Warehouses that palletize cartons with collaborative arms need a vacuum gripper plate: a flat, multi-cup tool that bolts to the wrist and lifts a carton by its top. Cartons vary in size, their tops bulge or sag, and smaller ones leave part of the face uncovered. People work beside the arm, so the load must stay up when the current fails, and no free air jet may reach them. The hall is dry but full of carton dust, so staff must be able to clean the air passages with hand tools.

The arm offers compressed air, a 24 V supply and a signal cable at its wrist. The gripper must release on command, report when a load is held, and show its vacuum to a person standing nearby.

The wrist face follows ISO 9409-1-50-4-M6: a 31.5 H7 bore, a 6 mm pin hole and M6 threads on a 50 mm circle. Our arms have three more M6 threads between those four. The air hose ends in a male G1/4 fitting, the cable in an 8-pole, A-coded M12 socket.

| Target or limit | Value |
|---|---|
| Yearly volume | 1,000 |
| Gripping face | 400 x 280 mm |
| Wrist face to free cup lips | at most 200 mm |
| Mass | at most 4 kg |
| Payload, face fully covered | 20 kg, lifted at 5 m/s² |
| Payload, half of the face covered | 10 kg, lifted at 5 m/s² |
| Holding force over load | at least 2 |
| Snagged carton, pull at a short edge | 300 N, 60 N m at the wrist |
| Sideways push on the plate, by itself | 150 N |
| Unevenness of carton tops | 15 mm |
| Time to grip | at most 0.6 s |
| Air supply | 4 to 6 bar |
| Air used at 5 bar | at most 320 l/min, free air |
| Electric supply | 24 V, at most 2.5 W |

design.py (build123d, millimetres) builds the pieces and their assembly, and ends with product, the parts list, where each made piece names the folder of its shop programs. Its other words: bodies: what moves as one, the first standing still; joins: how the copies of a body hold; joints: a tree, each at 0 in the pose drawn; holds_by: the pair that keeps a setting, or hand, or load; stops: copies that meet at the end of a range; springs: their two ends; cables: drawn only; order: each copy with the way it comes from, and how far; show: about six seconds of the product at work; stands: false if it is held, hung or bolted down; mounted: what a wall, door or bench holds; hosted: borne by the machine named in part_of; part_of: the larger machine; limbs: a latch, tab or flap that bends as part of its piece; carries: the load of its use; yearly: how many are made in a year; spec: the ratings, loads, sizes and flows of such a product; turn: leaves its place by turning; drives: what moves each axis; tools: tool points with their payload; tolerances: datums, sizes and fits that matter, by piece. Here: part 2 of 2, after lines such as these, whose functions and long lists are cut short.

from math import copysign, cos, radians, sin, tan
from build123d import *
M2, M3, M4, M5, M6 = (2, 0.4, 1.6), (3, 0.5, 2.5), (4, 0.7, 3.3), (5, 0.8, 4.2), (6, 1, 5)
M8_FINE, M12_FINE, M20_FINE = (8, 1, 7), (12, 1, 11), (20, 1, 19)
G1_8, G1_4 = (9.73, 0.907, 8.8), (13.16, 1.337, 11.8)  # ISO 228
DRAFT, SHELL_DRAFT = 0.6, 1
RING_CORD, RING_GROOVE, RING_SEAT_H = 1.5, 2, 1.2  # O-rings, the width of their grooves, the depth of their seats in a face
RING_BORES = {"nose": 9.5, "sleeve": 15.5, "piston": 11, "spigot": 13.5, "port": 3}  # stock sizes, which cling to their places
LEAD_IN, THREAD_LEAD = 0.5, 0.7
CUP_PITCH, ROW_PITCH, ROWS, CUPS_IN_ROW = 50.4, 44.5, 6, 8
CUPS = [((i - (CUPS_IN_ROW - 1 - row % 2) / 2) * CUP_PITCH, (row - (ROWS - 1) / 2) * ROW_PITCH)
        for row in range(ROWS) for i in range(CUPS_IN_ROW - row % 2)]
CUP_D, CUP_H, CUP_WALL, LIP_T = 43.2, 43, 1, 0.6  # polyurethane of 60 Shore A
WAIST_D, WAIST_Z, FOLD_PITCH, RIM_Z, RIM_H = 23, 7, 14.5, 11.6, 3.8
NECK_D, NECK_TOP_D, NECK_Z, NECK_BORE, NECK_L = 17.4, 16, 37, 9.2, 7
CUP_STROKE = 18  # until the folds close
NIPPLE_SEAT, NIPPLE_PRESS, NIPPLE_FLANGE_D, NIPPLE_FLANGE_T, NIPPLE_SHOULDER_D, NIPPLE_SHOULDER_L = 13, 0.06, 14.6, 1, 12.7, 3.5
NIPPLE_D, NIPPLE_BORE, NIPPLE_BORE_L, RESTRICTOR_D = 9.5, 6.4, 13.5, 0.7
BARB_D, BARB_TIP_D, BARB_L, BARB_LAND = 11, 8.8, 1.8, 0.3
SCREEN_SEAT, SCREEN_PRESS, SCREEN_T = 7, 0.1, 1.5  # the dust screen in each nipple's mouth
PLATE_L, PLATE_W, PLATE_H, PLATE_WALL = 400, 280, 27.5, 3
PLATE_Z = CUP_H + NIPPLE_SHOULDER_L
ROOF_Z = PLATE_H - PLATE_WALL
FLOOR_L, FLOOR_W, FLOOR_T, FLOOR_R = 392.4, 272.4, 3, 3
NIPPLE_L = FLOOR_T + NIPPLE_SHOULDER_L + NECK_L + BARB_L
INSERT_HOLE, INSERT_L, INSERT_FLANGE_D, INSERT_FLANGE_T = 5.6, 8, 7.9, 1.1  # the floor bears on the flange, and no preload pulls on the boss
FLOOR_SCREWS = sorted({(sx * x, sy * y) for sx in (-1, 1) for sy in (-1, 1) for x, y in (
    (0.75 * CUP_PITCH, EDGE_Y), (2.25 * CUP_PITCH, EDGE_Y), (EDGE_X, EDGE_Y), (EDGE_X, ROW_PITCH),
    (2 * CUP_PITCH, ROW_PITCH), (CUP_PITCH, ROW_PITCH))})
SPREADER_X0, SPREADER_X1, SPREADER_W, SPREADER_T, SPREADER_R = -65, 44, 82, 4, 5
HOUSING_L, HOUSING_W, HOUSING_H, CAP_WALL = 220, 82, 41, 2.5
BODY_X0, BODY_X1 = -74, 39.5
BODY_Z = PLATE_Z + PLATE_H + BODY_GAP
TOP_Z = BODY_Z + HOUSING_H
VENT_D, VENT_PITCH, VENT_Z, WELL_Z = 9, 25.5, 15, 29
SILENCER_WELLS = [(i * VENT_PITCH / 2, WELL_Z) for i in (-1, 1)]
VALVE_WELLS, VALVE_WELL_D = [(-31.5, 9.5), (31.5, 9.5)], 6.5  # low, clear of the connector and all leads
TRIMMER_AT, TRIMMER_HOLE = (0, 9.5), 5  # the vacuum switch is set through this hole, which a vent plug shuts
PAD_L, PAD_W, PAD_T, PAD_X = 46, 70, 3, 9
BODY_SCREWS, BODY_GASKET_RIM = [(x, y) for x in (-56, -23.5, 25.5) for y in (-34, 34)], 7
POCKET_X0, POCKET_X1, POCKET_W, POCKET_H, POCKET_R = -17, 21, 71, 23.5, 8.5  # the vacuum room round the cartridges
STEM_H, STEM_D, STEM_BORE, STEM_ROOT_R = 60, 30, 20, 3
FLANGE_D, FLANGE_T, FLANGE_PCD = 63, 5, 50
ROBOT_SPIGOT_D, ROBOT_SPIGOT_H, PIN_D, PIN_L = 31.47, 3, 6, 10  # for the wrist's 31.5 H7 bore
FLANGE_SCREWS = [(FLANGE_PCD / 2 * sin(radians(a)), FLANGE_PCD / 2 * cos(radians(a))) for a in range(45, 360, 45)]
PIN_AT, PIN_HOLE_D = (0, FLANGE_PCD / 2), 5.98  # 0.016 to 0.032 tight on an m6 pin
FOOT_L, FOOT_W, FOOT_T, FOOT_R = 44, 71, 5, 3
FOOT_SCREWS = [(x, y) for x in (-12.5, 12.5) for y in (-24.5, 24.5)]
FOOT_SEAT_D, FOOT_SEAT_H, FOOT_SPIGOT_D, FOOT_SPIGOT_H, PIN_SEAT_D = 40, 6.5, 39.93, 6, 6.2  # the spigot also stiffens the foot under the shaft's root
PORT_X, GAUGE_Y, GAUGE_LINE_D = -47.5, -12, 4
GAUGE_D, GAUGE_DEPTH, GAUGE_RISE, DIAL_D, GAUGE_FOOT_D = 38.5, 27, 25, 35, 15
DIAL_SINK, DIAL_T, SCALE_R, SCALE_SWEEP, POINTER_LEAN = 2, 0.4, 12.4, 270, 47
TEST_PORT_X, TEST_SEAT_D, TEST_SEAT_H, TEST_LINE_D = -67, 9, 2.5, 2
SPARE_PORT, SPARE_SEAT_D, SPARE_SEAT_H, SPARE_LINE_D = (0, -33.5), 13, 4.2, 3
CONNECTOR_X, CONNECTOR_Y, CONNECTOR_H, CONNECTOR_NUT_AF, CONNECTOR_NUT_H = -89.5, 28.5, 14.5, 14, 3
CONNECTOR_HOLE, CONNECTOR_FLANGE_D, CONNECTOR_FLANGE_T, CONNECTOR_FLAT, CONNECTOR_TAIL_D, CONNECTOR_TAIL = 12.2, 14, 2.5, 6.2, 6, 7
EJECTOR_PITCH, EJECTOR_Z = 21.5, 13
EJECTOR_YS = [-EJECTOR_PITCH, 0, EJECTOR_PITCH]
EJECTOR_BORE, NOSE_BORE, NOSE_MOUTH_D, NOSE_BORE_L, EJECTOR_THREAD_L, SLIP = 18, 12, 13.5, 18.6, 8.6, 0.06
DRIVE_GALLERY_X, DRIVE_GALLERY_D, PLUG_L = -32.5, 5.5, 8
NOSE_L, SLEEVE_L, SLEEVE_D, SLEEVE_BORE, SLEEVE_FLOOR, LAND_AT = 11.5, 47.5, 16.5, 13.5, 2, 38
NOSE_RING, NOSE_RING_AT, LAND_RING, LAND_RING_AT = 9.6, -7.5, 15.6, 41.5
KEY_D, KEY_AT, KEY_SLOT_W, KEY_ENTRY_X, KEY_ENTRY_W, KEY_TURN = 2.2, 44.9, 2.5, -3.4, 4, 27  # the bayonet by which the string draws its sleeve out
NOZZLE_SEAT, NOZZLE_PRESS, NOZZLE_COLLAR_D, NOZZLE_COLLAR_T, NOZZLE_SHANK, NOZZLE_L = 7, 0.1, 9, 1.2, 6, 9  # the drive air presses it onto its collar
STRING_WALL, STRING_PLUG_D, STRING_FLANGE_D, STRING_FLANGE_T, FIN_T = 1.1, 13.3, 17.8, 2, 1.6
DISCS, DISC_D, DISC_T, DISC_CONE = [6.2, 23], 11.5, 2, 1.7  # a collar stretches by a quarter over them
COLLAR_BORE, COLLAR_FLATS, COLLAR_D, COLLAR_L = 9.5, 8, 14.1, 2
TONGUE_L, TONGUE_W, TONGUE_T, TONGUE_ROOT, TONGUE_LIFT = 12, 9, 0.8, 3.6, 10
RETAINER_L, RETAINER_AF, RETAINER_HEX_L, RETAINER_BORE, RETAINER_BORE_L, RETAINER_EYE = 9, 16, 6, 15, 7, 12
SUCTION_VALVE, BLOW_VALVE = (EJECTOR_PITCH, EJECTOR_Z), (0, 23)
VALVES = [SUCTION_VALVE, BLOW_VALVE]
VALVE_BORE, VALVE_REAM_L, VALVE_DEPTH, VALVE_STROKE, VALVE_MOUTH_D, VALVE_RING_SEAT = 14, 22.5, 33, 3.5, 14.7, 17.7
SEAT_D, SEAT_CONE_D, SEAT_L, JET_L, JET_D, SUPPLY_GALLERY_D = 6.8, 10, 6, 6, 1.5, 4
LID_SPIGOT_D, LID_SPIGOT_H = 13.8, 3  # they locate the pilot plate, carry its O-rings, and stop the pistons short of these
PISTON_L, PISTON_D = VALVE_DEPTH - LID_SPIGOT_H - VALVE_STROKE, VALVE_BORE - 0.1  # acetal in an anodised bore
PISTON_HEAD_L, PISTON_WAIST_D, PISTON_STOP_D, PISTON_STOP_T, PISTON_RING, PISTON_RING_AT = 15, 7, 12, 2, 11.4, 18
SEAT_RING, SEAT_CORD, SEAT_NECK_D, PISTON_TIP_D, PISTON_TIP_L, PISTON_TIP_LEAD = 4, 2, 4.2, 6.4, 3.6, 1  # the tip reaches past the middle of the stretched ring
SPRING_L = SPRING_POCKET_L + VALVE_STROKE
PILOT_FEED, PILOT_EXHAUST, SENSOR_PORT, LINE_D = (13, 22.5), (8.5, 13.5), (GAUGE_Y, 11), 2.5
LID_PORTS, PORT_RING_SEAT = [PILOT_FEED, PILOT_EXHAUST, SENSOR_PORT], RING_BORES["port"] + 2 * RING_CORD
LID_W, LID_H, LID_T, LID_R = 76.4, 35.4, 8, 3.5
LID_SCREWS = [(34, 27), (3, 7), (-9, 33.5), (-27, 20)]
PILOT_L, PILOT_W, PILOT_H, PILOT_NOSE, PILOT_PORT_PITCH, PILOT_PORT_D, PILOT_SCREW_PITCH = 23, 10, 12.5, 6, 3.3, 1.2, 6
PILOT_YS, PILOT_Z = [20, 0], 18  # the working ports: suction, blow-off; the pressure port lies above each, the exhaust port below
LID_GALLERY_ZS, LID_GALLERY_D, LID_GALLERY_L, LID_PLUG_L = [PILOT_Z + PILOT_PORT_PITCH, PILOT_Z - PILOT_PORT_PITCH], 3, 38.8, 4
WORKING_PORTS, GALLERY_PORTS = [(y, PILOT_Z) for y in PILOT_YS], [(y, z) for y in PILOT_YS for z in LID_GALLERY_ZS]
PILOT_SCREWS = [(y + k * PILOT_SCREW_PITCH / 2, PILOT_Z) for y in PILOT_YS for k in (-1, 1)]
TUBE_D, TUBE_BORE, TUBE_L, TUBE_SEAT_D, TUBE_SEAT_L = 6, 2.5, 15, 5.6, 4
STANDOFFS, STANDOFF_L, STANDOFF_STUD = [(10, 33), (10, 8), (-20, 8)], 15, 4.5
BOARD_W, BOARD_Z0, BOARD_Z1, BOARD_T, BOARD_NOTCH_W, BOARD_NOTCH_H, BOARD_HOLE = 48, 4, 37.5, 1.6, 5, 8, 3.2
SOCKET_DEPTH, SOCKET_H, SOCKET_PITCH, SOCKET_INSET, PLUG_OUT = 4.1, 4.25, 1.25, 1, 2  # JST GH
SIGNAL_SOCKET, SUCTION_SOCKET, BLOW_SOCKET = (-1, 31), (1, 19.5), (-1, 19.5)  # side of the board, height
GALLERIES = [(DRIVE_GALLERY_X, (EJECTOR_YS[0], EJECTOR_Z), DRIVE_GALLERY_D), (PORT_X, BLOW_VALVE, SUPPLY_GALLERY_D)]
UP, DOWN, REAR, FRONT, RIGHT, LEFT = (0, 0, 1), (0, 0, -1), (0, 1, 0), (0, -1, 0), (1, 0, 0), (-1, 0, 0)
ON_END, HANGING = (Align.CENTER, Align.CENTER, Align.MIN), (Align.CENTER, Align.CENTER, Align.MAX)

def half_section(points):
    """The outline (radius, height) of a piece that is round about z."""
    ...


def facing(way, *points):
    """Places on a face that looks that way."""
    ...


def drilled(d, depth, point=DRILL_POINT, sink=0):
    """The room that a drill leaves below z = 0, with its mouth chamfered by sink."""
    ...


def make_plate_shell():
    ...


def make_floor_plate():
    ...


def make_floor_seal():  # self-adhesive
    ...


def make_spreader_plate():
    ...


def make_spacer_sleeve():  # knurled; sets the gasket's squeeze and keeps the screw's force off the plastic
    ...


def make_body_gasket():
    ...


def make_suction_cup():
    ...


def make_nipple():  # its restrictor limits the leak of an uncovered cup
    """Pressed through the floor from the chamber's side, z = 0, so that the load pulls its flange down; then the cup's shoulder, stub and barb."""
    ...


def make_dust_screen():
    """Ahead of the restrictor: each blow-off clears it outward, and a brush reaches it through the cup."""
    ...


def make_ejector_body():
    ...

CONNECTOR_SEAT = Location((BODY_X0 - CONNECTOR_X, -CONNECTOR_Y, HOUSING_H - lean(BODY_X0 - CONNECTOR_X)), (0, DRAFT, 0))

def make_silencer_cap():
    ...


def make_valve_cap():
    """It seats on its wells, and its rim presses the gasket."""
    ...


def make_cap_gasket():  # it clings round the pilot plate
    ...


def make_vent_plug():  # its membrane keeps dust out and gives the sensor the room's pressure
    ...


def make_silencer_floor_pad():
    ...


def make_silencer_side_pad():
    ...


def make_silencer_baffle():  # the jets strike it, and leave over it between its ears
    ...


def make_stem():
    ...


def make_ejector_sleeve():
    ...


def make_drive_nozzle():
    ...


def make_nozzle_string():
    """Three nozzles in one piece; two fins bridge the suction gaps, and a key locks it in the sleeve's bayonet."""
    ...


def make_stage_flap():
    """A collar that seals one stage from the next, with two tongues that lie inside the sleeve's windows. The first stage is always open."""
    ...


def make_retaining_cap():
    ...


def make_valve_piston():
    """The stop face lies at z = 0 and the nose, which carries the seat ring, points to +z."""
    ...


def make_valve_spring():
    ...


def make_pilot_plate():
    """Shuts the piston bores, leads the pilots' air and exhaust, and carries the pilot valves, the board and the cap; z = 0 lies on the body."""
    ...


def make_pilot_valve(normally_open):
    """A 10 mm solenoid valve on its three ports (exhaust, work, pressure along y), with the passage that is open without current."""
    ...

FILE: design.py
BOARD_OUTLINE = [(-BOARD_W / 2, BOARD_Z0), (BOARD_W / 2, BOARD_Z0), (BOARD_W / 2, BOARD_Z1), (BOARD_NOTCH_W - BOARD_W / 2, BOARD_Z1),
                 (BOARD_NOTCH_W - BOARD_W / 2, BOARD_Z1 - BOARD_NOTCH_H + 1), (BOARD_NOTCH_W - BOARD_W / 2 - 1, BOARD_Z1 - BOARD_NOTCH_H),
                 (-BOARD_W / 2, BOARD_Z1 - BOARD_NOTCH_H)]  # the notch lets the cap's connector pass


def make_control_board():
    with BuildPart() as board:
        with BuildSketch():
            Polygon(*BOARD_OUTLINE, align=None)
            with Locations(*[(-y, z) for y, z in STANDOFFS]):
                Circle(BOARD_HOLE / 2, mode=Mode.SUBTRACT)
        extrude(amount=BOARD_T)
    return board.part


def make_vacuum_sensor():
    with BuildPart() as sensor:
        Box(7, 8, STANDOFF_L + TUBE_SEAT_L - TUBE_L, align=ON_END)
        Cylinder(1.5, 11, align=ON_END)
        chamfer(sensor.edges().sort_by(Axis.Z)[-1], 0.4)
        with Locations((0, 0, 11)):
            Hole(0.6, 8)
    return sensor.part


def make_socket(pins):
    """A side-entry socket with its mouth at x = 0, looking toward +x."""
    with BuildPart() as socket:
        Box(SOCKET_DEPTH, SOCKET_PITCH * pins + 3.25, SOCKET_H, align=(Align.MAX, Align.CENTER, Align.MIN))
        add(make_lead_plug(pins), mode=Mode.SUBTRACT)
    return socket.part


def make_lead_plug(pins):
    with BuildPart() as plug:
        with Locations((PLUG_OUT, 0, SOCKET_H / 2)):
            Box(PLUG_OUT + 3, SOCKET_PITCH * pins + 1.25, 2.6, align=(Align.MAX, Align.CENTER, Align.CENTER))
        with BuildSketch(Plane.XZ), Locations((0, SOCKET_H / 2)):  # the latch, which also keys it
            Polygon((PLUG_OUT, 0), (PLUG_OUT, 1.5), (-1, 1.5), (-1, 1.85), (-3, 1.3), (-3, 0), align=None)
        extrude(amount=0.75, both=True)
    return plug.part


def make_standoff():
    with BuildPart() as standoff:
        with BuildSketch():
            RegularPolygon(2.75, 6, major_radius=False)
        extrude(amount=STANDOFF_L)
        add(drilled(M3[0], STANDOFF_STUD, 180))
        with Locations((0, 0, STANDOFF_L)):
            Hole(M3[0] / 2, 8)
    return standoff.part


def make_connector():
    """M12 x 1 panel plug for rear mounting, 8 pins, A-coded (IEC 61076-2-101); the panel's outer face lies at z = 0."""
    r = M12_FINE[0] / 2
    with BuildPart() as plug:
        with BuildSketch(Plane.XY.offset(-CAP_WALL)):  # the flange, with the flat that clocks it
            Circle(CONNECTOR_FLANGE_D / 2)
            with Locations((0, CONNECTOR_FLAT)):
                Rectangle(CONNECTOR_FLANGE_D, CONNECTOR_FLANGE_D, align=(Align.CENTER, Align.MIN), mode=Mode.SUBTRACT)
        extrude(amount=-CONNECTOR_FLANGE_T)
        revolve(half_section([(0, -CONNECTOR_TAIL), (CONNECTOR_TAIL_D / 2, -CONNECTOR_TAIL), (CONNECTOR_TAIL_D / 2, -CAP_WALL), (r, -CAP_WALL), (r, CONNECTOR_H - 3),
                              (r - 0.7, CONNECTOR_H - 2.3), (r - 0.7, CONNECTOR_H), (4.2, CONNECTOR_H), (4.2, 5), (0, 5)]), Axis.Z)
        with BuildSketch(Plane.XY.offset(5)):
            with PolarLocations(2.75, 7):
                Circle(0.4)
            Circle(0.4)
            with Locations((-4.2, 0)):
                Circle(0.7)
        extrude(amount=7)
    return plug.part


def make_connector_nut():
    with BuildPart() as nut:
        with BuildSketch():
            RegularPolygon(CONNECTOR_NUT_AF / 2, 6, major_radius=False)
            Circle(M12_FINE[0] / 2, mode=Mode.SUBTRACT)
        extrude(amount=CONNECTOR_NUT_H)
    return nut.part


# ---- Gauge: the front of its case lies at z = 0, and y points up

def make_gauge_case():
    with BuildPart() as case:
        add(drilled(GAUGE_D, GAUGE_DEPTH, 180))
        fillet(case.edges().filter_by(GeomType.CIRCLE), 0.8)
        add(drilled(DIAL_D, DIAL_SINK + DIAL_T, 180), mode=Mode.SUBTRACT)
        Hole(0.53, 8)
        add(make_gauge_socket(), mode=Mode.SUBTRACT)
    return case.part


def make_gauge_socket():
    with BuildPart() as socket:
        with facing(FRONT, (0, -GAUGE_RISE, -GAUGE_DEPTH / 2)):
            add(drilled(GAUGE_FOOT_D, 10, 180))
            Cylinder(G1_8[0] / 2, 8, align=ON_END)
            Cylinder(1, 8, align=ON_END, mode=Mode.SUBTRACT)
    return socket.part


def make_gauge_dial():
    first = 90 - SCALE_SWEEP / 2
    with BuildPart() as dial:
        with BuildSketch():
            Circle(DIAL_D / 2)
            Circle(0.8, mode=Mode.SUBTRACT)
            with BuildLine(mode=Mode.PRIVATE) as scale_line:
                CenterArc((0, 0), SCALE_R, first, SCALE_SWEEP)
            SlotArc(scale_line.wire(), 0.4, mode=Mode.SUBTRACT)
        extrude(amount=DIAL_T)
    return dial.part


def make_gauge_pointer():
    with BuildPart() as pointer:
        with BuildSketch():
            Polygon((-0.9, -6), (0.9, -6), (0.1, 10.5), (-0.1, 10.5), align=None)
            Circle(1.7)
        extrude(amount=0.4)
        add(drilled(1, 6.6, 180))
    return pointer.part


def make_gauge_window():
    with BuildPart() as window:
        add(drilled(DIAL_D, 0.7, 180))
    return window.part


# ---- Standard parts

def plain_ring(bore, d, length, align=ON_END):
    with BuildPart() as ring:
        Cylinder(d / 2, length, align=align)
        Hole(bore / 2)
    return ring.part


def make_o_ring(bore, cord=RING_CORD):
    with BuildPart() as ring:
        Torus((bore + cord) / 2, cord / 2)
    return ring.part


def socket_screw(d, length, head_d, head_h, key, bore=0):
    """A screw or plug with a hexagon socket; its head stands on z = 0."""
    with BuildPart() as screw:
        add(drilled(d, length, 180))
        chamfer(screw.edges().sort_by(Axis.Z)[0], min(0.12 * d, 0.6))
        if head_h:
            Cylinder(head_d / 2, head_h, align=ON_END)
            chamfer(screw.edges().sort_by(Axis.Z)[-1], head_h / 10)
        with BuildSketch(Plane.XY.offset(head_h)):
            RegularPolygon(key / 2, 6, major_radius=False)
        extrude(amount=-0.65 * key, mode=Mode.SUBTRACT)
        if bore:
            Hole(bore / 2)
    return screw.part


def make_cap_screw(d, length):  # ISO 4762
    head_d, key = {2: (3.8, 1.5), 3: (5.5, 2.5), 4: (7, 3), 5: (8.5, 4), 6: (10, 5)}[d]
    return socket_screw(d, length, head_d, d, key)


def make_insert():
    with BuildPart() as insert:
        Cylinder(INSERT_FLANGE_D / 2, INSERT_FLANGE_T, align=ON_END)
        Cylinder(INSERT_HOLE / 2, INSERT_FLANGE_T + INSERT_L, align=ON_END)
        Hole(M4[0] / 2)
    return insert.part


def make_floor_screw():  # ISO 7380-2 M4x10
    with BuildPart() as screw:
        with BuildSketch(Plane.XZ):
            with BuildLine():
                Polyline((1.6, 2.2), (0, 2.2), (0, -10), (1.5, -10), (2, -9.5), (2, 0), (4.7, 0), (4.7, 0.8), (3.6, 0.8))
                RadiusArc((3.6, 0.8), (1.6, 2.2), -3.5)
            make_face()
        revolve(axis=Axis.Z)
        with BuildSketch(Plane.XY.offset(2.2)):
            RegularPolygon(1.25, 6, major_radius=False)
        extrude(amount=-1.4, mode=Mode.SUBTRACT)
    return screw.part


def make_locating_pin():  # ISO 2338
    with BuildPart() as pin:
        Cylinder(PIN_D / 2, PIN_L, align=ON_END)
        chamfer(pin.edges().filter_by(GeomType.CIRCLE), 0.6)
    return pin.part


# ---- Places

def along(x, y=0, z=0):
    """On the housing, with the piece's z toward the silencer and its y up."""
    return Plane((x, y, BODY_Z + z), x_dir=REAR, z_dir=RIGHT).location


def outward(x, y=0, z=0):
    """On the housing, with the piece's z toward the valve cap and its y up."""
    return Plane((x, y, BODY_Z + z), x_dir=FRONT, z_dir=LEFT).location


def on_board(side, z):
    """At the board's front (-1) or rear (1) edge, looking outward."""
    return outward(BOARD_X - BOARD_T, side * (BOARD_W / 2 - SOCKET_INSET), z) * Rot(0, 0, 90 + 90 * side)


SEAT_X, SPRING_X, LID_X = BODY_X0 + VALVE_DEPTH, BODY_X0 + LID_SPIGOT_H, BODY_X0 - LID_T
BOARD_X = LID_X - STANDOFF_L
GAUGE_AT = (PORT_X, GAUGE_Y - GAUGE_DEPTH / 2, TOP_Z + GAUGE_RISE)

if __name__ == "__main__":
    gauge = Location(GAUGE_AT, (90, 0, 0))
    valve_end, silencer_end = Location((BODY_X0, 0, BODY_Z), (0, 0, 180)), Location((BODY_X1, 0, BODY_Z))
    cartridges = [along(POCKET_X0, y, EJECTOR_Z) for y in EJECTOR_YS]
    pistons = [along(SEAT_X, y, z) for y, z in VALVES]
    pilots = [outward(LID_X, y, z) for y, z in WORKING_PORTS]
    liners = [silencer_end * Location((0, s * (HOUSING_W / 2 - CAP_WALL), HOUSING_H / 2), (0, 0, -s * DRAFT)) * Rot(90 * s, 0, 0) for s in (-1, 1)]
    cup, nipple, screen, insert, floor_screw = make_suction_cup(), make_nipple(), make_dust_screen(), make_insert(), make_floor_screw()
    sleeve, nozzle, string, flap, retainer = make_ejector_sleeve(), make_drive_nozzle(), make_nozzle_string(), make_stage_flap(), make_retaining_cap()
    piston, spring, spacer, pin, standoff = make_valve_piston(), make_valve_spring(), make_spacer_sleeve(), make_locating_pin(), make_standoff()
    m2x16, m3x8, m3x14, m4x12, m5x16, m6x12, m6x16 = (make_cap_screw(*s) for s in ((2, 16), (3, 8), (3, 14), (4, 12), (5, 16), (6, 12), (6, 16)))
    gallery_plug, valve_socket, valve_plug = socket_screw(M8_FINE[0], PLUG_L, 0, 0, 4), make_socket(2), make_lead_plug(2)
    assembly = Compound(children=[
        Location((0, 0, TOP_Z)) * make_stem(),  # Stem-1
        *[Location((*PIN_AT, TOP_Z + z)) * pin for z in (STEM_H - FLANGE_T, FOOT_T - PIN_L)],  # Locating pin
        *[Location((x, y, TOP_Z + STEM_H - FLANGE_T), (180, 0, 0)) * m6x12 for x, y in FLANGE_SCREWS],  # Flange screw
        *[Location((x, y, TOP_Z + FOOT_T)) * m6x16 for x, y in FOOT_SCREWS],  # Foot screw, thread lock
        Location((0, 0, BODY_Z)) * make_ejector_body(),  # Ejector body-1
        *[Location((x, HOUSING_W / 2, BODY_Z + z), (-90, 0, 0)) * gallery_plug for x, (_, z), _ in GALLERIES],  # Gallery plug
        Location((TEST_PORT_X, PILOT_FEED[0], TOP_Z - TEST_SEAT_H)) * socket_screw(M5[0], 4.5, 8, 2.3, 2.5),  # Test port plug-1
        Location((*SPARE_PORT, TOP_Z - SPARE_SEAT_H)) * socket_screw(M8_FINE[0], PLUG_L, 12, 3, 4),  # Spare port plug-1
        outward(SEAT_X + SEAT_L, *BLOW_VALVE) * socket_screw(M6[0], JET_L, 0, 0, 3, JET_D),  # Blow-off jet-1
        gauge * make_gauge_case(),  # Gauge case-1
        gauge * make_gauge_socket(),  # Gauge socket-1
        gauge * Location((0, 0, -DIAL_SINK - DIAL_T)) * make_gauge_dial(),  # Gauge dial-1
        gauge * Location((0, 0, -1.4), (0, 0, POINTER_LEAN)) * make_gauge_pointer(),  # Gauge pointer-1
        gauge * make_gauge_window(),  # Gauge window-1
        *[place * sleeve for place in cartridges],  # Ejector sleeve
        *[place * Location((0, 0, -NOSE_L)) * nozzle for place in cartridges],  # Drive nozzle
        *[place * string for place in cartridges],  # Nozzle string
        *[place * Location((0, 0, at + DISC_T)) * flap for place in cartridges for at in DISCS],  # Stage flap
        *[place * Location((0, 0, NOSE_RING_AT)) * make_o_ring(RING_BORES["nose"]) for place in cartridges],  # Nose O-ring
        *[place * Location((0, 0, LAND_RING_AT)) * make_o_ring(RING_BORES["sleeve"]) for place in cartridges],  # Sleeve O-ring
        *[place * Location((0, 0, SLEEVE_L + STRING_FLANGE_T)) * retainer for place in cartridges],  # Retaining cap
        silencer_end * make_silencer_cap(),  # Silencer cap-1
        silencer_end * Location((0, 0, CAP_WALL), (0, -DRAFT, 0)) * Location((PAD_X, 0, 0)) * make_silencer_floor_pad(),  # Silencer floor pad-1
        *[place * Location((PAD_X, 0, 0)) * make_silencer_side_pad() for place in liners],  # Silencer side pad
        along(BODY_X1 + PAD_X + PAD_L, 0, CAP_WALL + 0.5) * make_silencer_baffle(),  # Silencer baffle-1
        *[along(BODY_X1 + CAP_WALL, y, z) * m4x12 for y, z in SILENCER_WELLS],  # Silencer screw, thread lock
        *[place * piston for place in pistons],  # Valve piston
        *[place * Location((0, 0, -PISTON_RING_AT)) * make_o_ring(RING_BORES["piston"]) for place in pistons],  # Piston O-ring
        *[place * Location((0, 0, SEAT_CORD / 2)) * make_o_ring(SEAT_RING, SEAT_CORD) for place in pistons],  # Seat O-ring
        *[along(SPRING_X, y, z) * spring for y, z in VALVES],  # Valve spring
        along(BODY_X0) * make_pilot_plate(),  # Pilot plate-1
        *[along(BODY_X0 + RING_SEAT_H / 2, y, z) * make_o_ring(RING_BORES["spigot"]) for y, z in VALVES],  # Spigot O-ring
        *[along(BODY_X0 + RING_SEAT_H / 2, y, z) * make_o_ring(RING_BORES["port"]) for y, z in LID_PORTS],  # Port O-ring
        *[Location((BODY_X0 - LID_T / 2, LID_W / 2, BODY_Z + z), (-90, 0, 0)) * socket_screw(M4[0], LID_PLUG_L, 0, 0, 2) for z in LID_GALLERY_ZS],  # Pilot plate plug
        *[outward(LID_X, y, z) * m3x14 for y, z in LID_SCREWS],  # Pilot plate screw
        pilots[0] * make_pilot_valve(False),  # Suction pilot valve-1
        pilots[1] * make_pilot_valve(True),  # Blow-off pilot valve-1
        *[outward(LID_X - PILOT_H, y, z) * m2x16 for y, z in PILOT_SCREWS],  # Pilot valve screw
        *[outward(LID_X, y, z) * standoff for y, z in STANDOFFS],  # Standoff
        outward(LID_X + TUBE_SEAT_L, *SENSOR_PORT) * plain_ring(TUBE_BORE, TUBE_D, TUBE_L),  # Sensor tube-1
        outward(BOARD_X) * make_control_board(),  # Control board-1
        along(BOARD_X, *SENSOR_PORT) * make_vacuum_sensor(),  # Vacuum sensor-1
        on_board(*SIGNAL_SOCKET) * make_socket(6),  # Signal socket-1
        on_board(*SIGNAL_SOCKET) * make_lead_plug(6),  # Signal plug-1
        *[on_board(*at) * valve_socket for at in (SUCTION_SOCKET, BLOW_SOCKET)],  # Coil socket
        *[on_board(*at) * valve_plug for at in (SUCTION_SOCKET, BLOW_SOCKET)],  # Coil plug
        *[outward(BOARD_X - BOARD_T, y, z) * m3x8 for y, z in STANDOFFS],  # Board screw, thread lock
        outward(BODY_X0) * make_cap_gasket(),  # Cap gasket-1
        valve_end * make_valve_cap(),  # Valve cap-1
        outward(-HOUSING_L / 2, *TRIMMER_AT) * make_vent_plug(),  # Vent plug-1
        valve_end * CONNECTOR_SEAT * make_connector(),  # M12 connector-1
        valve_end * CONNECTOR_SEAT * make_connector_nut(),  # Connector nut-1
        *[outward(LID_X - CAP_WALL, y, z) * m3x8 for y, z in VALVE_WELLS],  # Valve cap screw, thread lock
        Location((0, 0, PLATE_Z)) * make_plate_shell(),  # Plate shell-1
        Location((0, 0, PLATE_Z + PLATE_H)) * make_body_gasket(),  # Body gasket-1
        *[Location((x, y, BODY_Z), (180, 0, 0)) * spacer for x, y in BODY_SCREWS],  # Spacer sleeve
        Location((0, 0, PLATE_Z + ROOF_Z - SPREADER_T)) * make_spreader_plate(),  # Spreader plate-1
        *[Location((x, y, PLATE_Z + ROOF_Z - SPREADER_T), (180, 0, 0)) * m5x16 for x, y in BODY_SCREWS],  # Body screw, thread lock
        *[Location((x, y, PLATE_Z + FLOOR_T)) * insert for x, y in FLOOR_SCREWS],  # Insert
        Location((0, 0, PLATE_Z)) * make_floor_plate(),  # Floor plate-1
        Location((0, 0, PLATE_Z + FLOOR_T)) * make_floor_seal(),  # Floor seal-1
        *[Location((x, y, PLATE_Z), (180, 0, 0)) * floor_screw for x, y in FLOOR_SCREWS],  # Floor screw, thread lock
        *[Location((x, y, PLATE_Z + FLOOR_T)) * nipple for x, y in CUPS],  # Nipple
        *[Location((x, y, CUP_H - NECK_L - BARB_L)) * screen for x, y in CUPS],  # Dust screen
        *[Location((x, y, 0)) * cup for x, y in CUPS],  # Suction cup
    ])


def copies(name, count):
    return [f"{name}-{k + 1}" for k in range(count)]


def made(folder, material, finish, **more):
    return {"folder": folder, "material": material, "finish": finish, **more}


def bought(what, material, finish, grams, *threads):
    return {"bought": what, "material": material, "finish": finish, "grams": grams, "threads": list(threads)}


def thread(size, start, end, male=True):
    """A thread along z between two heights, or between two points."""
    start, end = (p if isinstance(p, tuple) else (0, 0, p) for p in (start, end))
    return {"male": male, "d": size[0], "pitch": size[1], "from": start, "to": end}


def seat(at, size):
    """A round face that locates or seals, with its ISO 286 band."""
    return {"at": at, "size": size, "position": 0.1, "ra": 0.8}


def ring_floor(at):
    """A flat face that sets a seal's squeeze."""
    return {"at": at, "place": 0.05, "ra": 1.6}


def put(names, way=None, travel=0):
    step = {"put": [names] if isinstance(names, str) else names}
    return {**step, "from": way, "travel": travel} if way else step


def group(name, *steps):
    return {"group": name, "steps": list(steps)}


def lead(d, *points):
    """A lead inside the valve cap, through (x, y, height on the housing, direction)."""
    return {"d": d, "finish": "grey plastic", "through": [["gripper", [x, y, BODY_Z + z], way] for x, y, z, way in points]}


GAUGE = "vacuum gauge 40 mm, -1 to 0 bar, G1/8 bottom entry"
ALUMINIUM, SHEET, NYLON, NITRILE, BRASS, ACETAL = "aluminium 6061-T6", "aluminium 5052-H32", "PA6-GF30", "rubber NBR", "brass C360", "acetal (POM)"
ALL_CUPS, ALL_NIPPLES, ALL_SCREENS = (copies(name, len(CUPS)) for name in ("Suction cup", "Nipple", "Dust screen"))
ALL_INSERTS, ALL_SPACERS = copies("Insert", len(FLOOR_SCREWS)), copies("Spacer sleeve", len(BODY_SCREWS))
VALVE_NAMES = ["suction", "blow-off"]
PLUG_X, PLUG_Y, SIGNAL_Z = BOARD_X - BOARD_T - SOCKET_H / 2, BOARD_W / 2 - SOCKET_INSET + PLUG_OUT, SIGNAL_SOCKET[1]
LOOP_R, SLACK_X, TAIL_Z = 6.5, -105.5, CONNECTOR_SEAT.position.Z - CONNECTOR_TAIL  # the signal lead lies before the board
BEND_Z, SLACK_Z = TAIL_Z - LOOP_R, SIGNAL_Z - 2 * LOOP_R
COIL_X, COIL_Z = PLUG_X + 2 * LOOP_R, 23.5  # where the leads leave the coils
MIDDLE_CUP, LIPS = CUPS.index((0, ROW_PITCH / 2)), [(x - copysign((CUP_D - CUP_WALL) / 2, x), y) for x, y in CUPS]
TONGUES = [{"name": f"flap {k} {name}", "of": f"Stage flap-{k}", "range": [0, TONGUE_LIFT], "axis": [0, side, 0],
            "box": [[-TONGUE_W, min(side, side * COLLAR_D), TONGUE_ROOT], [TONGUE_W, max(side, side * COLLAR_D), 2 * TONGUE_L]],
            "at": [POCKET_X0 + at + DISC_T + TONGUE_ROOT, y, BODY_Z + EJECTOR_Z + side * (SLEEVE_BORE / 2 - TONGUE_T)]}
           for k, (y, at) in enumerate(((y, at) for y in EJECTOR_YS for at in DISCS), 1) for name, side in (("upper", 1), ("lower", -1))]
NO_VACUUM = POINTER_LEAN + SCALE_SWEEP / 2
AIR_IN, AIR_OUT, CUP_MOUTH = [PORT_X, SUCTION_VALVE[0], TOP_Z - 3], [HOUSING_L / 2 - 1.5, 0, BODY_Z + VENT_Z], [*CUPS[0], WAIST_Z]

product = {
    "name": "Multi-cup vacuum area gripper 400 x 280",
    "yearly": 1000,
    "part_of": "collaborative robot arm",
    "stands": False,
    "mounted": ["Stem-1", *copies("Flange screw", len(FLANGE_SCREWS))],
    "pieces": {
        "Stem": made("stem", ALUMINIUM, "aluminium"),
        "Ejector body": made("ejector_body", ALUMINIUM, "#dedfde paint",
                             threads=[thread(M20_FINE, (BODY_X1, y, EJECTOR_Z), (BODY_X1 - EJECTOR_THREAD_L, y, EJECTOR_Z), False) for y in EJECTOR_YS]),
        "Valve cap": made("valve_cap", NYLON, "#38393a plastic"),
        "Silencer cap": made("silencer_cap", NYLON, "#38393a plastic"),
        "Silencer floor pad": made("silencer_floor_pad", "foam", "dark grey foam"),
        "Silencer side pad": made("silencer_side_pad", "foam", "dark grey foam"),
        "Silencer baffle": made("silencer_baffle", "foam", "dark grey foam"),
        "Plate shell": made("plate_shell", NYLON, "#2b2b2c plastic"),
        "Floor plate": made("floor_plate", SHEET, "aluminium"),
        "Floor seal": made("floor_seal", "foam", "black foam"),
        "Spreader plate": made("spreader_plate", SHEET, "aluminium"),
        "Spacer sleeve": made("spacer_sleeve", BRASS, "brass"),
        "Body gasket": made("body_gasket", "foam", "black foam"),  # seal and gaskets have closed cells; those of the silencer are open
        "Cap gasket": made("cap_gasket", "foam", "black foam"),
        "Suction cup": made("suction_cup", "TPU", "#45dd68 plastic"),
        "Nipple": made("nipple", ALUMINIUM, "aluminium"),
        "Ejector sleeve": made("ejector_sleeve", ALUMINIUM, "aluminium"),
        "Drive nozzle": made("drive_nozzle", ACETAL, "white plastic"),
        "Nozzle string": made("nozzle_string", ACETAL, "white plastic"),
        "Stage flap": made("stage_flap", NITRILE, "black rubber"),
        "Retaining cap": made("retaining_cap", ALUMINIUM, "aluminium", threads=[thread(M20_FINE, 0, RETAINER_L)]),
        "Valve piston": made("valve_piston", ACETAL, "white plastic"),
        "Valve spring": made("valve_spring", "stainless steel 304", "stainless steel"),
        "Pilot plate": made("pilot_plate", ALUMINIUM, "aluminium"),
        "Control board": made("control_board", "FR4", "green plastic"),
        "Gauge case": bought(GAUGE, "ABS", "black plastic", 25),
        "Gauge socket": bought(GAUGE, BRASS, "nickel", 18, thread(G1_8, (0, -GAUGE_RISE, -GAUGE_DEPTH / 2), (0, -GAUGE_RISE - 8, -GAUGE_DEPTH / 2))),
        "Gauge dial": bought(GAUGE, SHEET, "white paint", 1),
        "Gauge pointer": bought(GAUGE, SHEET, "black paint", 0.1),
        "Gauge window": bought(GAUGE, "PC", "clear", 1),
        "Gallery plug": bought("sealing plug DIN 906 M8x1, coated thread", BRASS, "brass", 2.5, thread(M8_FINE, 0, -PLUG_L)),
        "Pilot plate plug": bought("sealing plug M4x4, coated thread", BRASS, "nickel", 0.3, thread(M4, 0, -LID_PLUG_L)),
        "Spare port plug": bought("collar plug DIN 908 M8x1, coated thread", BRASS, "copper", 5, thread(M8_FINE, 0, -PLUG_L)),
        "Test port plug": bought("blanking plug M5, coated thread", BRASS, "nickel", 1.5, thread(M5, 0, -4.5)),
        "Blow-off jet": bought("orifice screw M6x6, 1.5 mm, coated thread", BRASS, "brass", 1, thread(M6, 0, -JET_L)),
        "Suction pilot valve": bought("3/2 solenoid pilot valve 10 mm, normally closed, 24 V 1 W, 8 bar, three ports in its face seal", "PBT-GF30", "black plastic", 11),
        "Blow-off pilot valve": bought("3/2 solenoid pilot valve 10 mm, normally open, 24 V 1 W, 8 bar, three ports in its face seal", "PBT-GF30", "black plastic", 11),
        "Vacuum sensor": bought("pressure sensor -100 to 0 kPa, 5 V 3 mA, analogue, DIP-6 with axial port", "PBT-GF30", "black plastic", 1),
        "Sensor tube": bought("silicone tube 6 x 2.5, 15 long", "silicone", "white rubber", 0.4),
        "Signal socket": bought("JST GH socket SM06B-GHS-TB, 50 V 1 A", "PA6", "white plastic", 0.3),
        "Signal plug": bought("JST GH plug GHR-06V-S, 50 V 1 A", "PA6", "white plastic", 0.2),
        "Coil socket": bought("JST GH socket SM02B-GHS-TB, 50 V 1 A", "PA6", "white plastic", 0.2),
        "Coil plug": bought("JST GH plug GHR-02V-S, 50 V 1 A", "PA6", "white plastic", 0.1),
        "M12 connector": bought("M12 panel plug, 8 pins, A-coded, rear mounting, with seal and wires, 30 V 2 A", BRASS, "nickel", 11,
                                thread(M12_FINE, CONNECTOR_H - 3, -CAP_WALL)),
        "Connector nut": bought("panel nut M12x1, 14 across flats", BRASS, "nickel", 1.5, thread(M12_FINE, 0, CONNECTOR_NUT_H, False)),
        "Vent plug": bought("push-in vent plug with membrane, for a 5 mm hole", "TPE", "black rubber", 0.1),
        "Standoff": bought("hexagon spacer M3x15, male and female, stud 4.5", BRASS, "nickel", 3, thread(M3, 0, -STANDOFF_STUD), thread(M3, STANDOFF_L, STANDOFF_L - 8, False)),
        "Dust screen": bought("push-in filter screen for a 7 mm bore, 0.25 mm stainless mesh in a polyamide rim", "PA6", "stainless steel", 0.06),
        "Nose O-ring": {"bought": f"ORING {RING_BORES['nose']}x{RING_CORD}"},
        "Sleeve O-ring": {"bought": f"ORING {RING_BORES['sleeve']}x{RING_CORD}"},
        "Piston O-ring": {"bought": f"ORING {RING_BORES['piston']}x{RING_CORD}"},
        "Spigot O-ring": {"bought": f"ORING {RING_BORES['spigot']}x{RING_CORD}"},
        "Port O-ring": {"bought": f"ORING {RING_BORES['port']}x{RING_CORD}"},
        "Seat O-ring": {"bought": f"ORING {SEAT_RING}x{SEAT_CORD}"},
        "Locating pin": {"bought": "ISO2338 6x10"},
        "Flange screw": {"bought": "ISO4762 M6x12", "hosted": True},
        "Foot screw, thread lock": {"bought": "ISO4762 M6x16"},
        "Body screw, thread lock": {"bought": "ISO4762 M5x16"},
        "Silencer screw, thread lock": {"bought": "ISO4762 M4x12"},
        "Pilot plate screw": {"bought": "ISO4762 M3x14"},
        "Valve cap screw, thread lock": {"bought": "ISO4762 M3x8"},
        "Board screw, thread lock": {"bought": "ISO4762 M3x8"},
        "Pilot valve screw": {"bought": "ISO4762 M2x16"},
        "Floor screw, thread lock": bought("flanged button screw M4x10 (ISO 7380-2), sealing coat under the head", "bolt steel 23MnB4", "blackened steel", 1.6,
                                           thread(M4, 0, -10)),
        "Insert": bought("flanged heat-set insert M4x8, knurl 6.3 for a 5.6 hole", BRASS, "brass", 1.4, thread(M4, 0, INSERT_FLANGE_T + INSERT_L, False)),
    },
    "bodies": {
        "gripper": ["Stem-1"],
        **{f"{name} piston": [f"Valve piston-{k}", f"Piston O-ring-{k}", f"Seat O-ring-{k}"] for k, name in enumerate(VALVE_NAMES, 1)},
        "pointer": ["Gauge pointer-1"],
        "cup lips": ALL_CUPS,  # the necks stay on their nipples, and each lip moves by itself
    },
    "joins": [
        *[[pin, "Stem-1", "press"] for pin in copies("Locating pin", 2)],
        *[[insert, "Plate shell-1", "press"] for insert in ALL_INSERTS],  # knurled, and melted in hot
        *[[spacer, "Plate shell-1", "press"] for spacer in ALL_SPACERS],
        *[[nipple, "Floor plate-1", "press"] for nipple in ALL_NIPPLES],  # wet with retaining compound, which seals the seat
        *[[screen, nipple, "press"] for screen, nipple in zip(ALL_SCREENS, ALL_NIPPLES)],
        ["Floor seal-1", "Floor plate-1", "glue"],
        ["Vent plug-1", "Valve cap-1", "snap"],
        *[[cup, nipple, "snap"] for cup, nipple in zip(ALL_CUPS, ALL_NIPPLES)],
        *[[f"Drive nozzle-{k}", f"Ejector sleeve-{k}", "press"] for k in (1, 2, 3)],
        *[[pad, "Silencer cap-1", "glue"] for pad in ("Silencer floor pad-1", *copies("Silencer side pad", 2), "Silencer baffle-1")],
        *[[part, "Control board-1", "solder"] for part in ("Vacuum sensor-1", "Signal socket-1", *copies("Coil socket", 2))],
        ["Gauge window-1", "Gauge case-1", "press"],
        ["Signal plug-1", "Signal socket-1", "snap"],
        *[[f"Coil plug-{k}", f"Coil socket-{k}", "snap"] for k in (1, 2)],
    ],
    "joints": [
        *[{"name": f"{name} valve", "type": "slide", "on": "gripper", "moves": f"{name} piston", "at": [SEAT_X, y, BODY_Z + z], "axis": LEFT,
           "range": [0, VALVE_STROKE]} for name, (y, z) in zip(VALVE_NAMES, VALVES)],
        {"name": "gauge", "type": "hinge", "on": "gripper", "moves": "pointer", "at": GAUGE_AT, "axis": REAR,
         "range": [NO_VACUUM - SCALE_SWEEP, NO_VACUUM], "holds_by": "load"},
        {"name": "cup stroke", "type": "slide", "on": "gripper", "moves": "cup lips", "at": [*CUPS[MIDDLE_CUP], NECK_Z], "axis": UP,
         "range": [0, CUP_STROKE], "holds_by": "load"},
    ],
    "drives": [{"joint": f"{name} valve", "by": ["Ejector body-1", f"Valve piston-{k}"], "rated": 44, "peak": 66, "speed": 175}
               for k, name in enumerate(VALVE_NAMES, 1)],  # 4 and 6 bar on the ring between bore and seat
    "stops": [{"joint": f"{name} valve", "at": at, "between": [f"Valve piston-{k}", stop]}
              for k, name in enumerate(VALVE_NAMES, 1) for at, stop in ((0, "Ejector body-1"), (VALVE_STROKE, "Pilot plate-1"))],

    "springs": [{"copy": f"Valve spring-{k}", "from": ["gripper", [SPRING_X, y, BODY_Z + z]],
                 "to": [f"{name} piston", [SPRING_X + SPRING_L, y, BODY_Z + z]]} for k, (name, (y, z)) in enumerate(zip(VALVE_NAMES, VALVES), 1)]
    + [{"copy": cup, "from": ["gripper", [*lip, PLATE_Z]], "to": ["cup lips", [*lip, 0]]} for cup, lip in zip(ALL_CUPS, LIPS)],
    "limbs": TONGUES,
    # Supply rails: 24 V, 0.25 A from the arm's tool port, by the M12 connector and the signal lead to J1; 5 V, 10 mA from U1 on the board.
    # Suction pilot coil (42 mA): driver Q1, lead to J2. Blow-off pilot coil (42 mA): driver Q2, lead to J3.
    # Vacuum sensor: on the board, to comparator U3 (trimmer RV1, -22 to -71 kPa) and the analogue output on J1.
    # Part-held output (100 mA): switch U4, proof against short circuits, to J1. The arm's stop cuts the 24 V; the suction then stays on.
    # Carton and uncovered cups leak, so the load is held only while air flows: the cell watches the supply pressure.
    "cables": [
        lead(2, (CONNECTOR_X, CONNECTOR_Y, TAIL_Z, DOWN), (CONNECTOR_X - LOOP_R, CONNECTOR_Y, BEND_Z, LEFT), (SLACK_X + LOOP_R, CONNECTOR_Y, BEND_Z, LEFT),
             (SLACK_X, CONNECTOR_Y - LOOP_R, BEND_Z, FRONT), (SLACK_X, -PLUG_Y, SLACK_Z, FRONT),  # this run lets the cap come 50 mm off its seat
             ((SLACK_X + PLUG_X) / 2, -PLUG_Y - LOOP_R, SIGNAL_Z - LOOP_R, (PLUG_X - SLACK_X, 0, 2 * LOOP_R)),
             (PLUG_X, -PLUG_Y, SIGNAL_Z, REAR)),
        *[lead(0.9, (COIL_X, y + side * PILOT_W / 2, COIL_Z + wire, (0, side, 0)), (COIL_X - LOOP_R, side * (PLUG_Y + LOOP_R), z + wire, LEFT),
               (PLUG_X, side * PLUG_Y, z + wire, (0, -side, 0)))
          for y, (side, z) in zip(PILOT_YS, (SUCTION_SOCKET, BLOW_SOCKET)) for wire in (-SOCKET_PITCH / 2, SOCKET_PITCH / 2)],
    ],
    # Plugs, caps and the gauge are screwed in
    "order": [
        put("Ejector body-1"),
        put(copies("Gallery plug", 2), REAR, 15),
        put(["Test port plug-1", "Spare port plug-1"], UP, 20),
        put("Blow-off jet-1", LEFT, 55),
        *[step for k in (1, 2, 3) for step in (
            group(f"nozzles {k}", put(f"Nozzle string-{k}"), put(f"Stage flap-{2 * k}", LEFT, 50), put(f"Stage flap-{2 * k - 1}", LEFT, 35)),  # off a thimble
            group(f"cartridge {k}", put(f"Ejector sleeve-{k}"), put(f"Drive nozzle-{k}", LEFT, 15), put(f"Nose O-ring-{k}", LEFT, 15),
                  put(f"Sleeve O-ring-{k}", RIGHT, 15),
                  {**put(f"@nozzles {k}", RIGHT, 60), "turn": {"at": [0, EJECTOR_YS[k - 1], BODY_Z + EJECTOR_Z], "axis": RIGHT, "angle": KEY_TURN}}),
            put(f"@cartridge {k}", RIGHT, 100))],
        put(copies("Retaining cap", 3), RIGHT, 40),  # with light thread lock
        *[step for k in (1, 2) for step in (
            group(f"piston {k}", put(f"Valve piston-{k}"), put(f"Piston O-ring-{k}", LEFT, 20), put(f"Seat O-ring-{k}", RIGHT, 10)),
            put(f"@piston {k}", LEFT, 45))],  # greased
        put(copies("Valve spring", 2), LEFT, 25),
        put(copies("Port O-ring", len(LID_PORTS)), LEFT, 10),
        group("pilot plate", put("Pilot plate-1"), put(copies("Pilot plate plug", 2), REAR, 10), put(copies("Spigot O-ring", 2), RIGHT, 10)),
        put("@pilot plate", LEFT, 20),  # held home against 36 N of the springs
        put(copies("Pilot plate screw", len(LID_SCREWS)), LEFT, 25),  # with thread lock, as are pilot valve screws, standoffs and flange screws
        put(["Suction pilot valve-1", "Blow-off pilot valve-1"], LEFT, 20),
        put(copies("Pilot valve screw", len(PILOT_SCREWS)), LEFT, 25),
        put([*copies("Standoff", len(STANDOFFS)), "Sensor tube-1"], LEFT, 30),
        group("board", put("Control board-1"), put(["Signal socket-1", *copies("Coil socket", 2)], LEFT, 10), put("Vacuum sensor-1", RIGHT, 10)),
        put("@board", LEFT, 25),
        put(copies("Board screw, thread lock", len(STANDOFFS)), LEFT, 20),
        put("Cap gasket-1", LEFT, 40),
        group("valve cap", put("Valve cap-1"), {"put": ["M12 connector-1"], "path": [[0, 0, -CONNECTOR_H - CAP_WALL - LEAD_IN], [30, 0, 0]]},
              put("Connector nut-1", UP, 15), put("Vent plug-1", LEFT, 10)),
        put(["Signal plug-1", "Coil plug-2"], FRONT, 25),  # the signal plug ends the wires of the finished valve cap
        put("Coil plug-1", REAR, 25),
        put("@valve cap", LEFT, 45),
        put(copies("Valve cap screw, thread lock", 2), LEFT, 40),
        group("silencer", put("Silencer cap-1"), put("Silencer baffle-1", LEFT, 70), put("Silencer floor pad-1", LEFT, 65),
              put(copies("Silencer side pad", 2), LEFT, 65)),
        put("@silencer", RIGHT, 40),
        put(copies("Silencer screw, thread lock", 2), RIGHT, 90),
        group("stem", put("Stem-1"), put("Locating pin-1", UP, 15), put("Locating pin-2", DOWN, 15)),
        put("@stem", UP, 60),
        *[{"put": copies("Foot screw, thread lock", 4)[k::2], "path": [[0, 0, 20], [0, way, 0]]}
          for k, way in enumerate((-30, 30))],  # set in from the side, and driven through the flange with 8 N m
        group("shell", put("Plate shell-1"), put(ALL_INSERTS, DOWN, 20), put(ALL_SPACERS, UP, 10), put("Body gasket-1", UP, 10)),
        put("@shell", DOWN, 30),
        put("Spreader plate-1", DOWN, 35),
        put(copies("Body screw, thread lock", len(BODY_SCREWS)), DOWN, 45),  # 5 N m
        group("floor", put("Floor plate-1"), put(ALL_NIPPLES, UP, 20), put(ALL_SCREENS, DOWN, 10), put("Floor seal-1", UP, 10)),
        put("@floor", DOWN, 30),
        put(copies("Floor screw, thread lock", len(FLOOR_SCREWS)), DOWN, 30),  # 1.5 N m, from the middle outward
        put(ALL_CUPS, DOWN, 25),
        put(["Gauge socket-1", "Gauge case-1", "Gauge dial-1", "Gauge pointer-1", "Gauge window-1"], UP, 10),  # set dial forward in thread sealant
        # The user bolts it to the wrist with a hexagon key; the screws beside the gauge come from the rear, the others from outside
        *[{"put": [f"Flange screw-{k}"], "path": [[0, 0, -13], [0, 40, 0] if x < 0 and abs(y) < 1 else [x / 2, y / 2, 0] if x > -1 else [0, copysign(30, y), 0], [0, 0, 40]]}
          for k, (x, y) in enumerate(FLANGE_SCREWS, 1)],
    ],
    "show": [
        {"move": {"gauge": NO_VACUUM, "cup stroke": CUP_STROKE / 3}, "seconds": 1},  # set down on the carton
        {"move": {"suction valve": VALVE_STROKE, **{t["name"]: TONGUE_LIFT for t in TONGUES}}, "seconds": 0.5},  # all stages draw
        {"move": {"gauge": 0, "cup stroke": CUP_STROKE, **{t["name"]: 0 for t in TONGUES}}, "seconds": 2},  # the vacuum pulls it up
        {"move": {"suction valve": 0, "blow-off valve": VALVE_STROKE}, "seconds": 0.7},
        {"move": {"gauge": NO_VACUUM, "cup stroke": 0}, "seconds": 1.3},  # blown off
        {"move": {"blow-off valve": 0}, "seconds": 0.5},
    ],
    "tolerances": {
        "Stem": {"general": "ISO 2768-mK", "datums": [[ROBOT_SPIGOT_D / 2 + 3, 0, STEM_H], [ROBOT_SPIGOT_D / 2, 0, STEM_H + 1], [*PIN_AT, STEM_H - 2]],
                 "features": [seat([ROBOT_SPIGOT_D / 2, 0, STEM_H + 1], "js8"), seat([FOOT_SPIGOT_D / 2, 0, -1], "js8"),
                              *[seat([*PIN_AT, z], "H6") for z in (FOOT_T / 2, STEM_H - FLANGE_T / 2)]]},
        "Ejector body": {"general": "ISO 2768-mK", "datums": [[BODY_X1 - 5, 0, 0], [0, HOUSING_W / 2, EJECTOR_Z], [BODY_X1, 0, WELL_Z]],
                         "features": [*[seat([BODY_X0 + VALVE_REAM_L / 2, *at], "H8") for at in VALVES],
                                      *[seat([POCKET_X0 + at, y, EJECTOR_Z], "H8") for at in (NOSE_RING_AT, LAND_RING_AT) for y in EJECTOR_YS],
                                      seat([FOOT_SEAT_D / 2, 0, HOUSING_H - FOOT_SEAT_H / 2], "H9"),
                                      *[ring_floor([BODY_X0 + RING_SEAT_H, y, z + d / 2 - LEAD_IN])
                                        for places, d in ((VALVES, VALVE_RING_SEAT), (LID_PORTS, PORT_RING_SEAT)) for y, z in places]]},
        "Pilot plate": {"general": "ISO 2768-mK", "features": [seat([y + LID_SPIGOT_D / 2, z, LID_SPIGOT_H / 2], "h9") for y, z in VALVES]},
        "Valve piston": {"general": "ISO 2768-fH", "features": [seat([d / 2, 0, z], "h9") for d, z in (
            (PISTON_D, 2 - PISTON_L), (PISTON_RING, -PISTON_RING_AT), (SEAT_NECK_D, SEAT_CORD / 2))]},
        "Ejector sleeve": {"general": "ISO 2768-mK", "features": [seat([NOZZLE_SEAT / 2, 0, NOZZLE_SHANK / 2 - NOSE_L], "H7"), *[seat([d / 2, 0, z], "h9") for d, z in (
            (NOSE_BORE - SLIP, -2), (NOSE_RING, NOSE_RING_AT), (EJECTOR_BORE - SLIP, LAND_RING_AT - 1.5), (LAND_RING, LAND_RING_AT))]]},
        "Nipple": {"general": "ISO 2768-mK", "features": [seat([(NIPPLE_SEAT + NIPPLE_PRESS) / 2, 0, -FLOOR_T / 2], "h7"),
                                                            seat([SCREEN_SEAT / 2, 0, SCREEN_T / 2 - NIPPLE_L], "H8")]},
        "Floor plate": {"general": "ISO 2768-mK", "features": [{"at": [x, y, FLOOR_T / 2], "size": "H7"} for x, y in CUPS]},
    },
    "tools": [{"on": ALL_CUPS[MIDDLE_CUP], "at": [0, 0, 0], "payload_kg": 20}],
    "carries": [{"on": ALL_CUPS, "newtons": 300}],  # 20 kg, lifted at 5 m/s2; all cups together hold 660 N at -0.3 bar, 1320 N at -0.6
    "spec": {
        "size": [PLATE_L, PLATE_W, None],
        "grams": 3200,
        "volts": 24,
        "watts": 2.5,
        "loads": [{"in": "Ejector body-1", "bar": 6}, {"on": "Floor plate-1", "newtons": 150, "way": REAR},  # supply; the arm's push sideways
                  {"on": "Floor plate-1", "newtons": 300, "way": DOWN, "at": [FLOOR_L / 2, 0, PLATE_Z]}],  # 60 N m on the stem
        "mates": [["Stem-1", "PCD 50"], ["Ejector body-1", "G1/4"]],
        "flows": [
            {"of": "air", "bar": 6, "in": AIR_IN, "out": AIR_OUT, "open": {"suction valve": VALVE_STROKE}, "shut": {"suction valve": 0}, "bore": 1},
            {"of": "air", "bar": -0.6, "in": CUP_MOUTH, "out": AIR_OUT, "bore": RESTRICTOR_D},
            {"of": "air", "in": AIR_IN, "out": CUP_MOUTH, "open": {"blow-off valve": VALVE_STROKE}, "shut": {"blow-off valve": 0}, "bore": RESTRICTOR_D},
        ],
    },
}
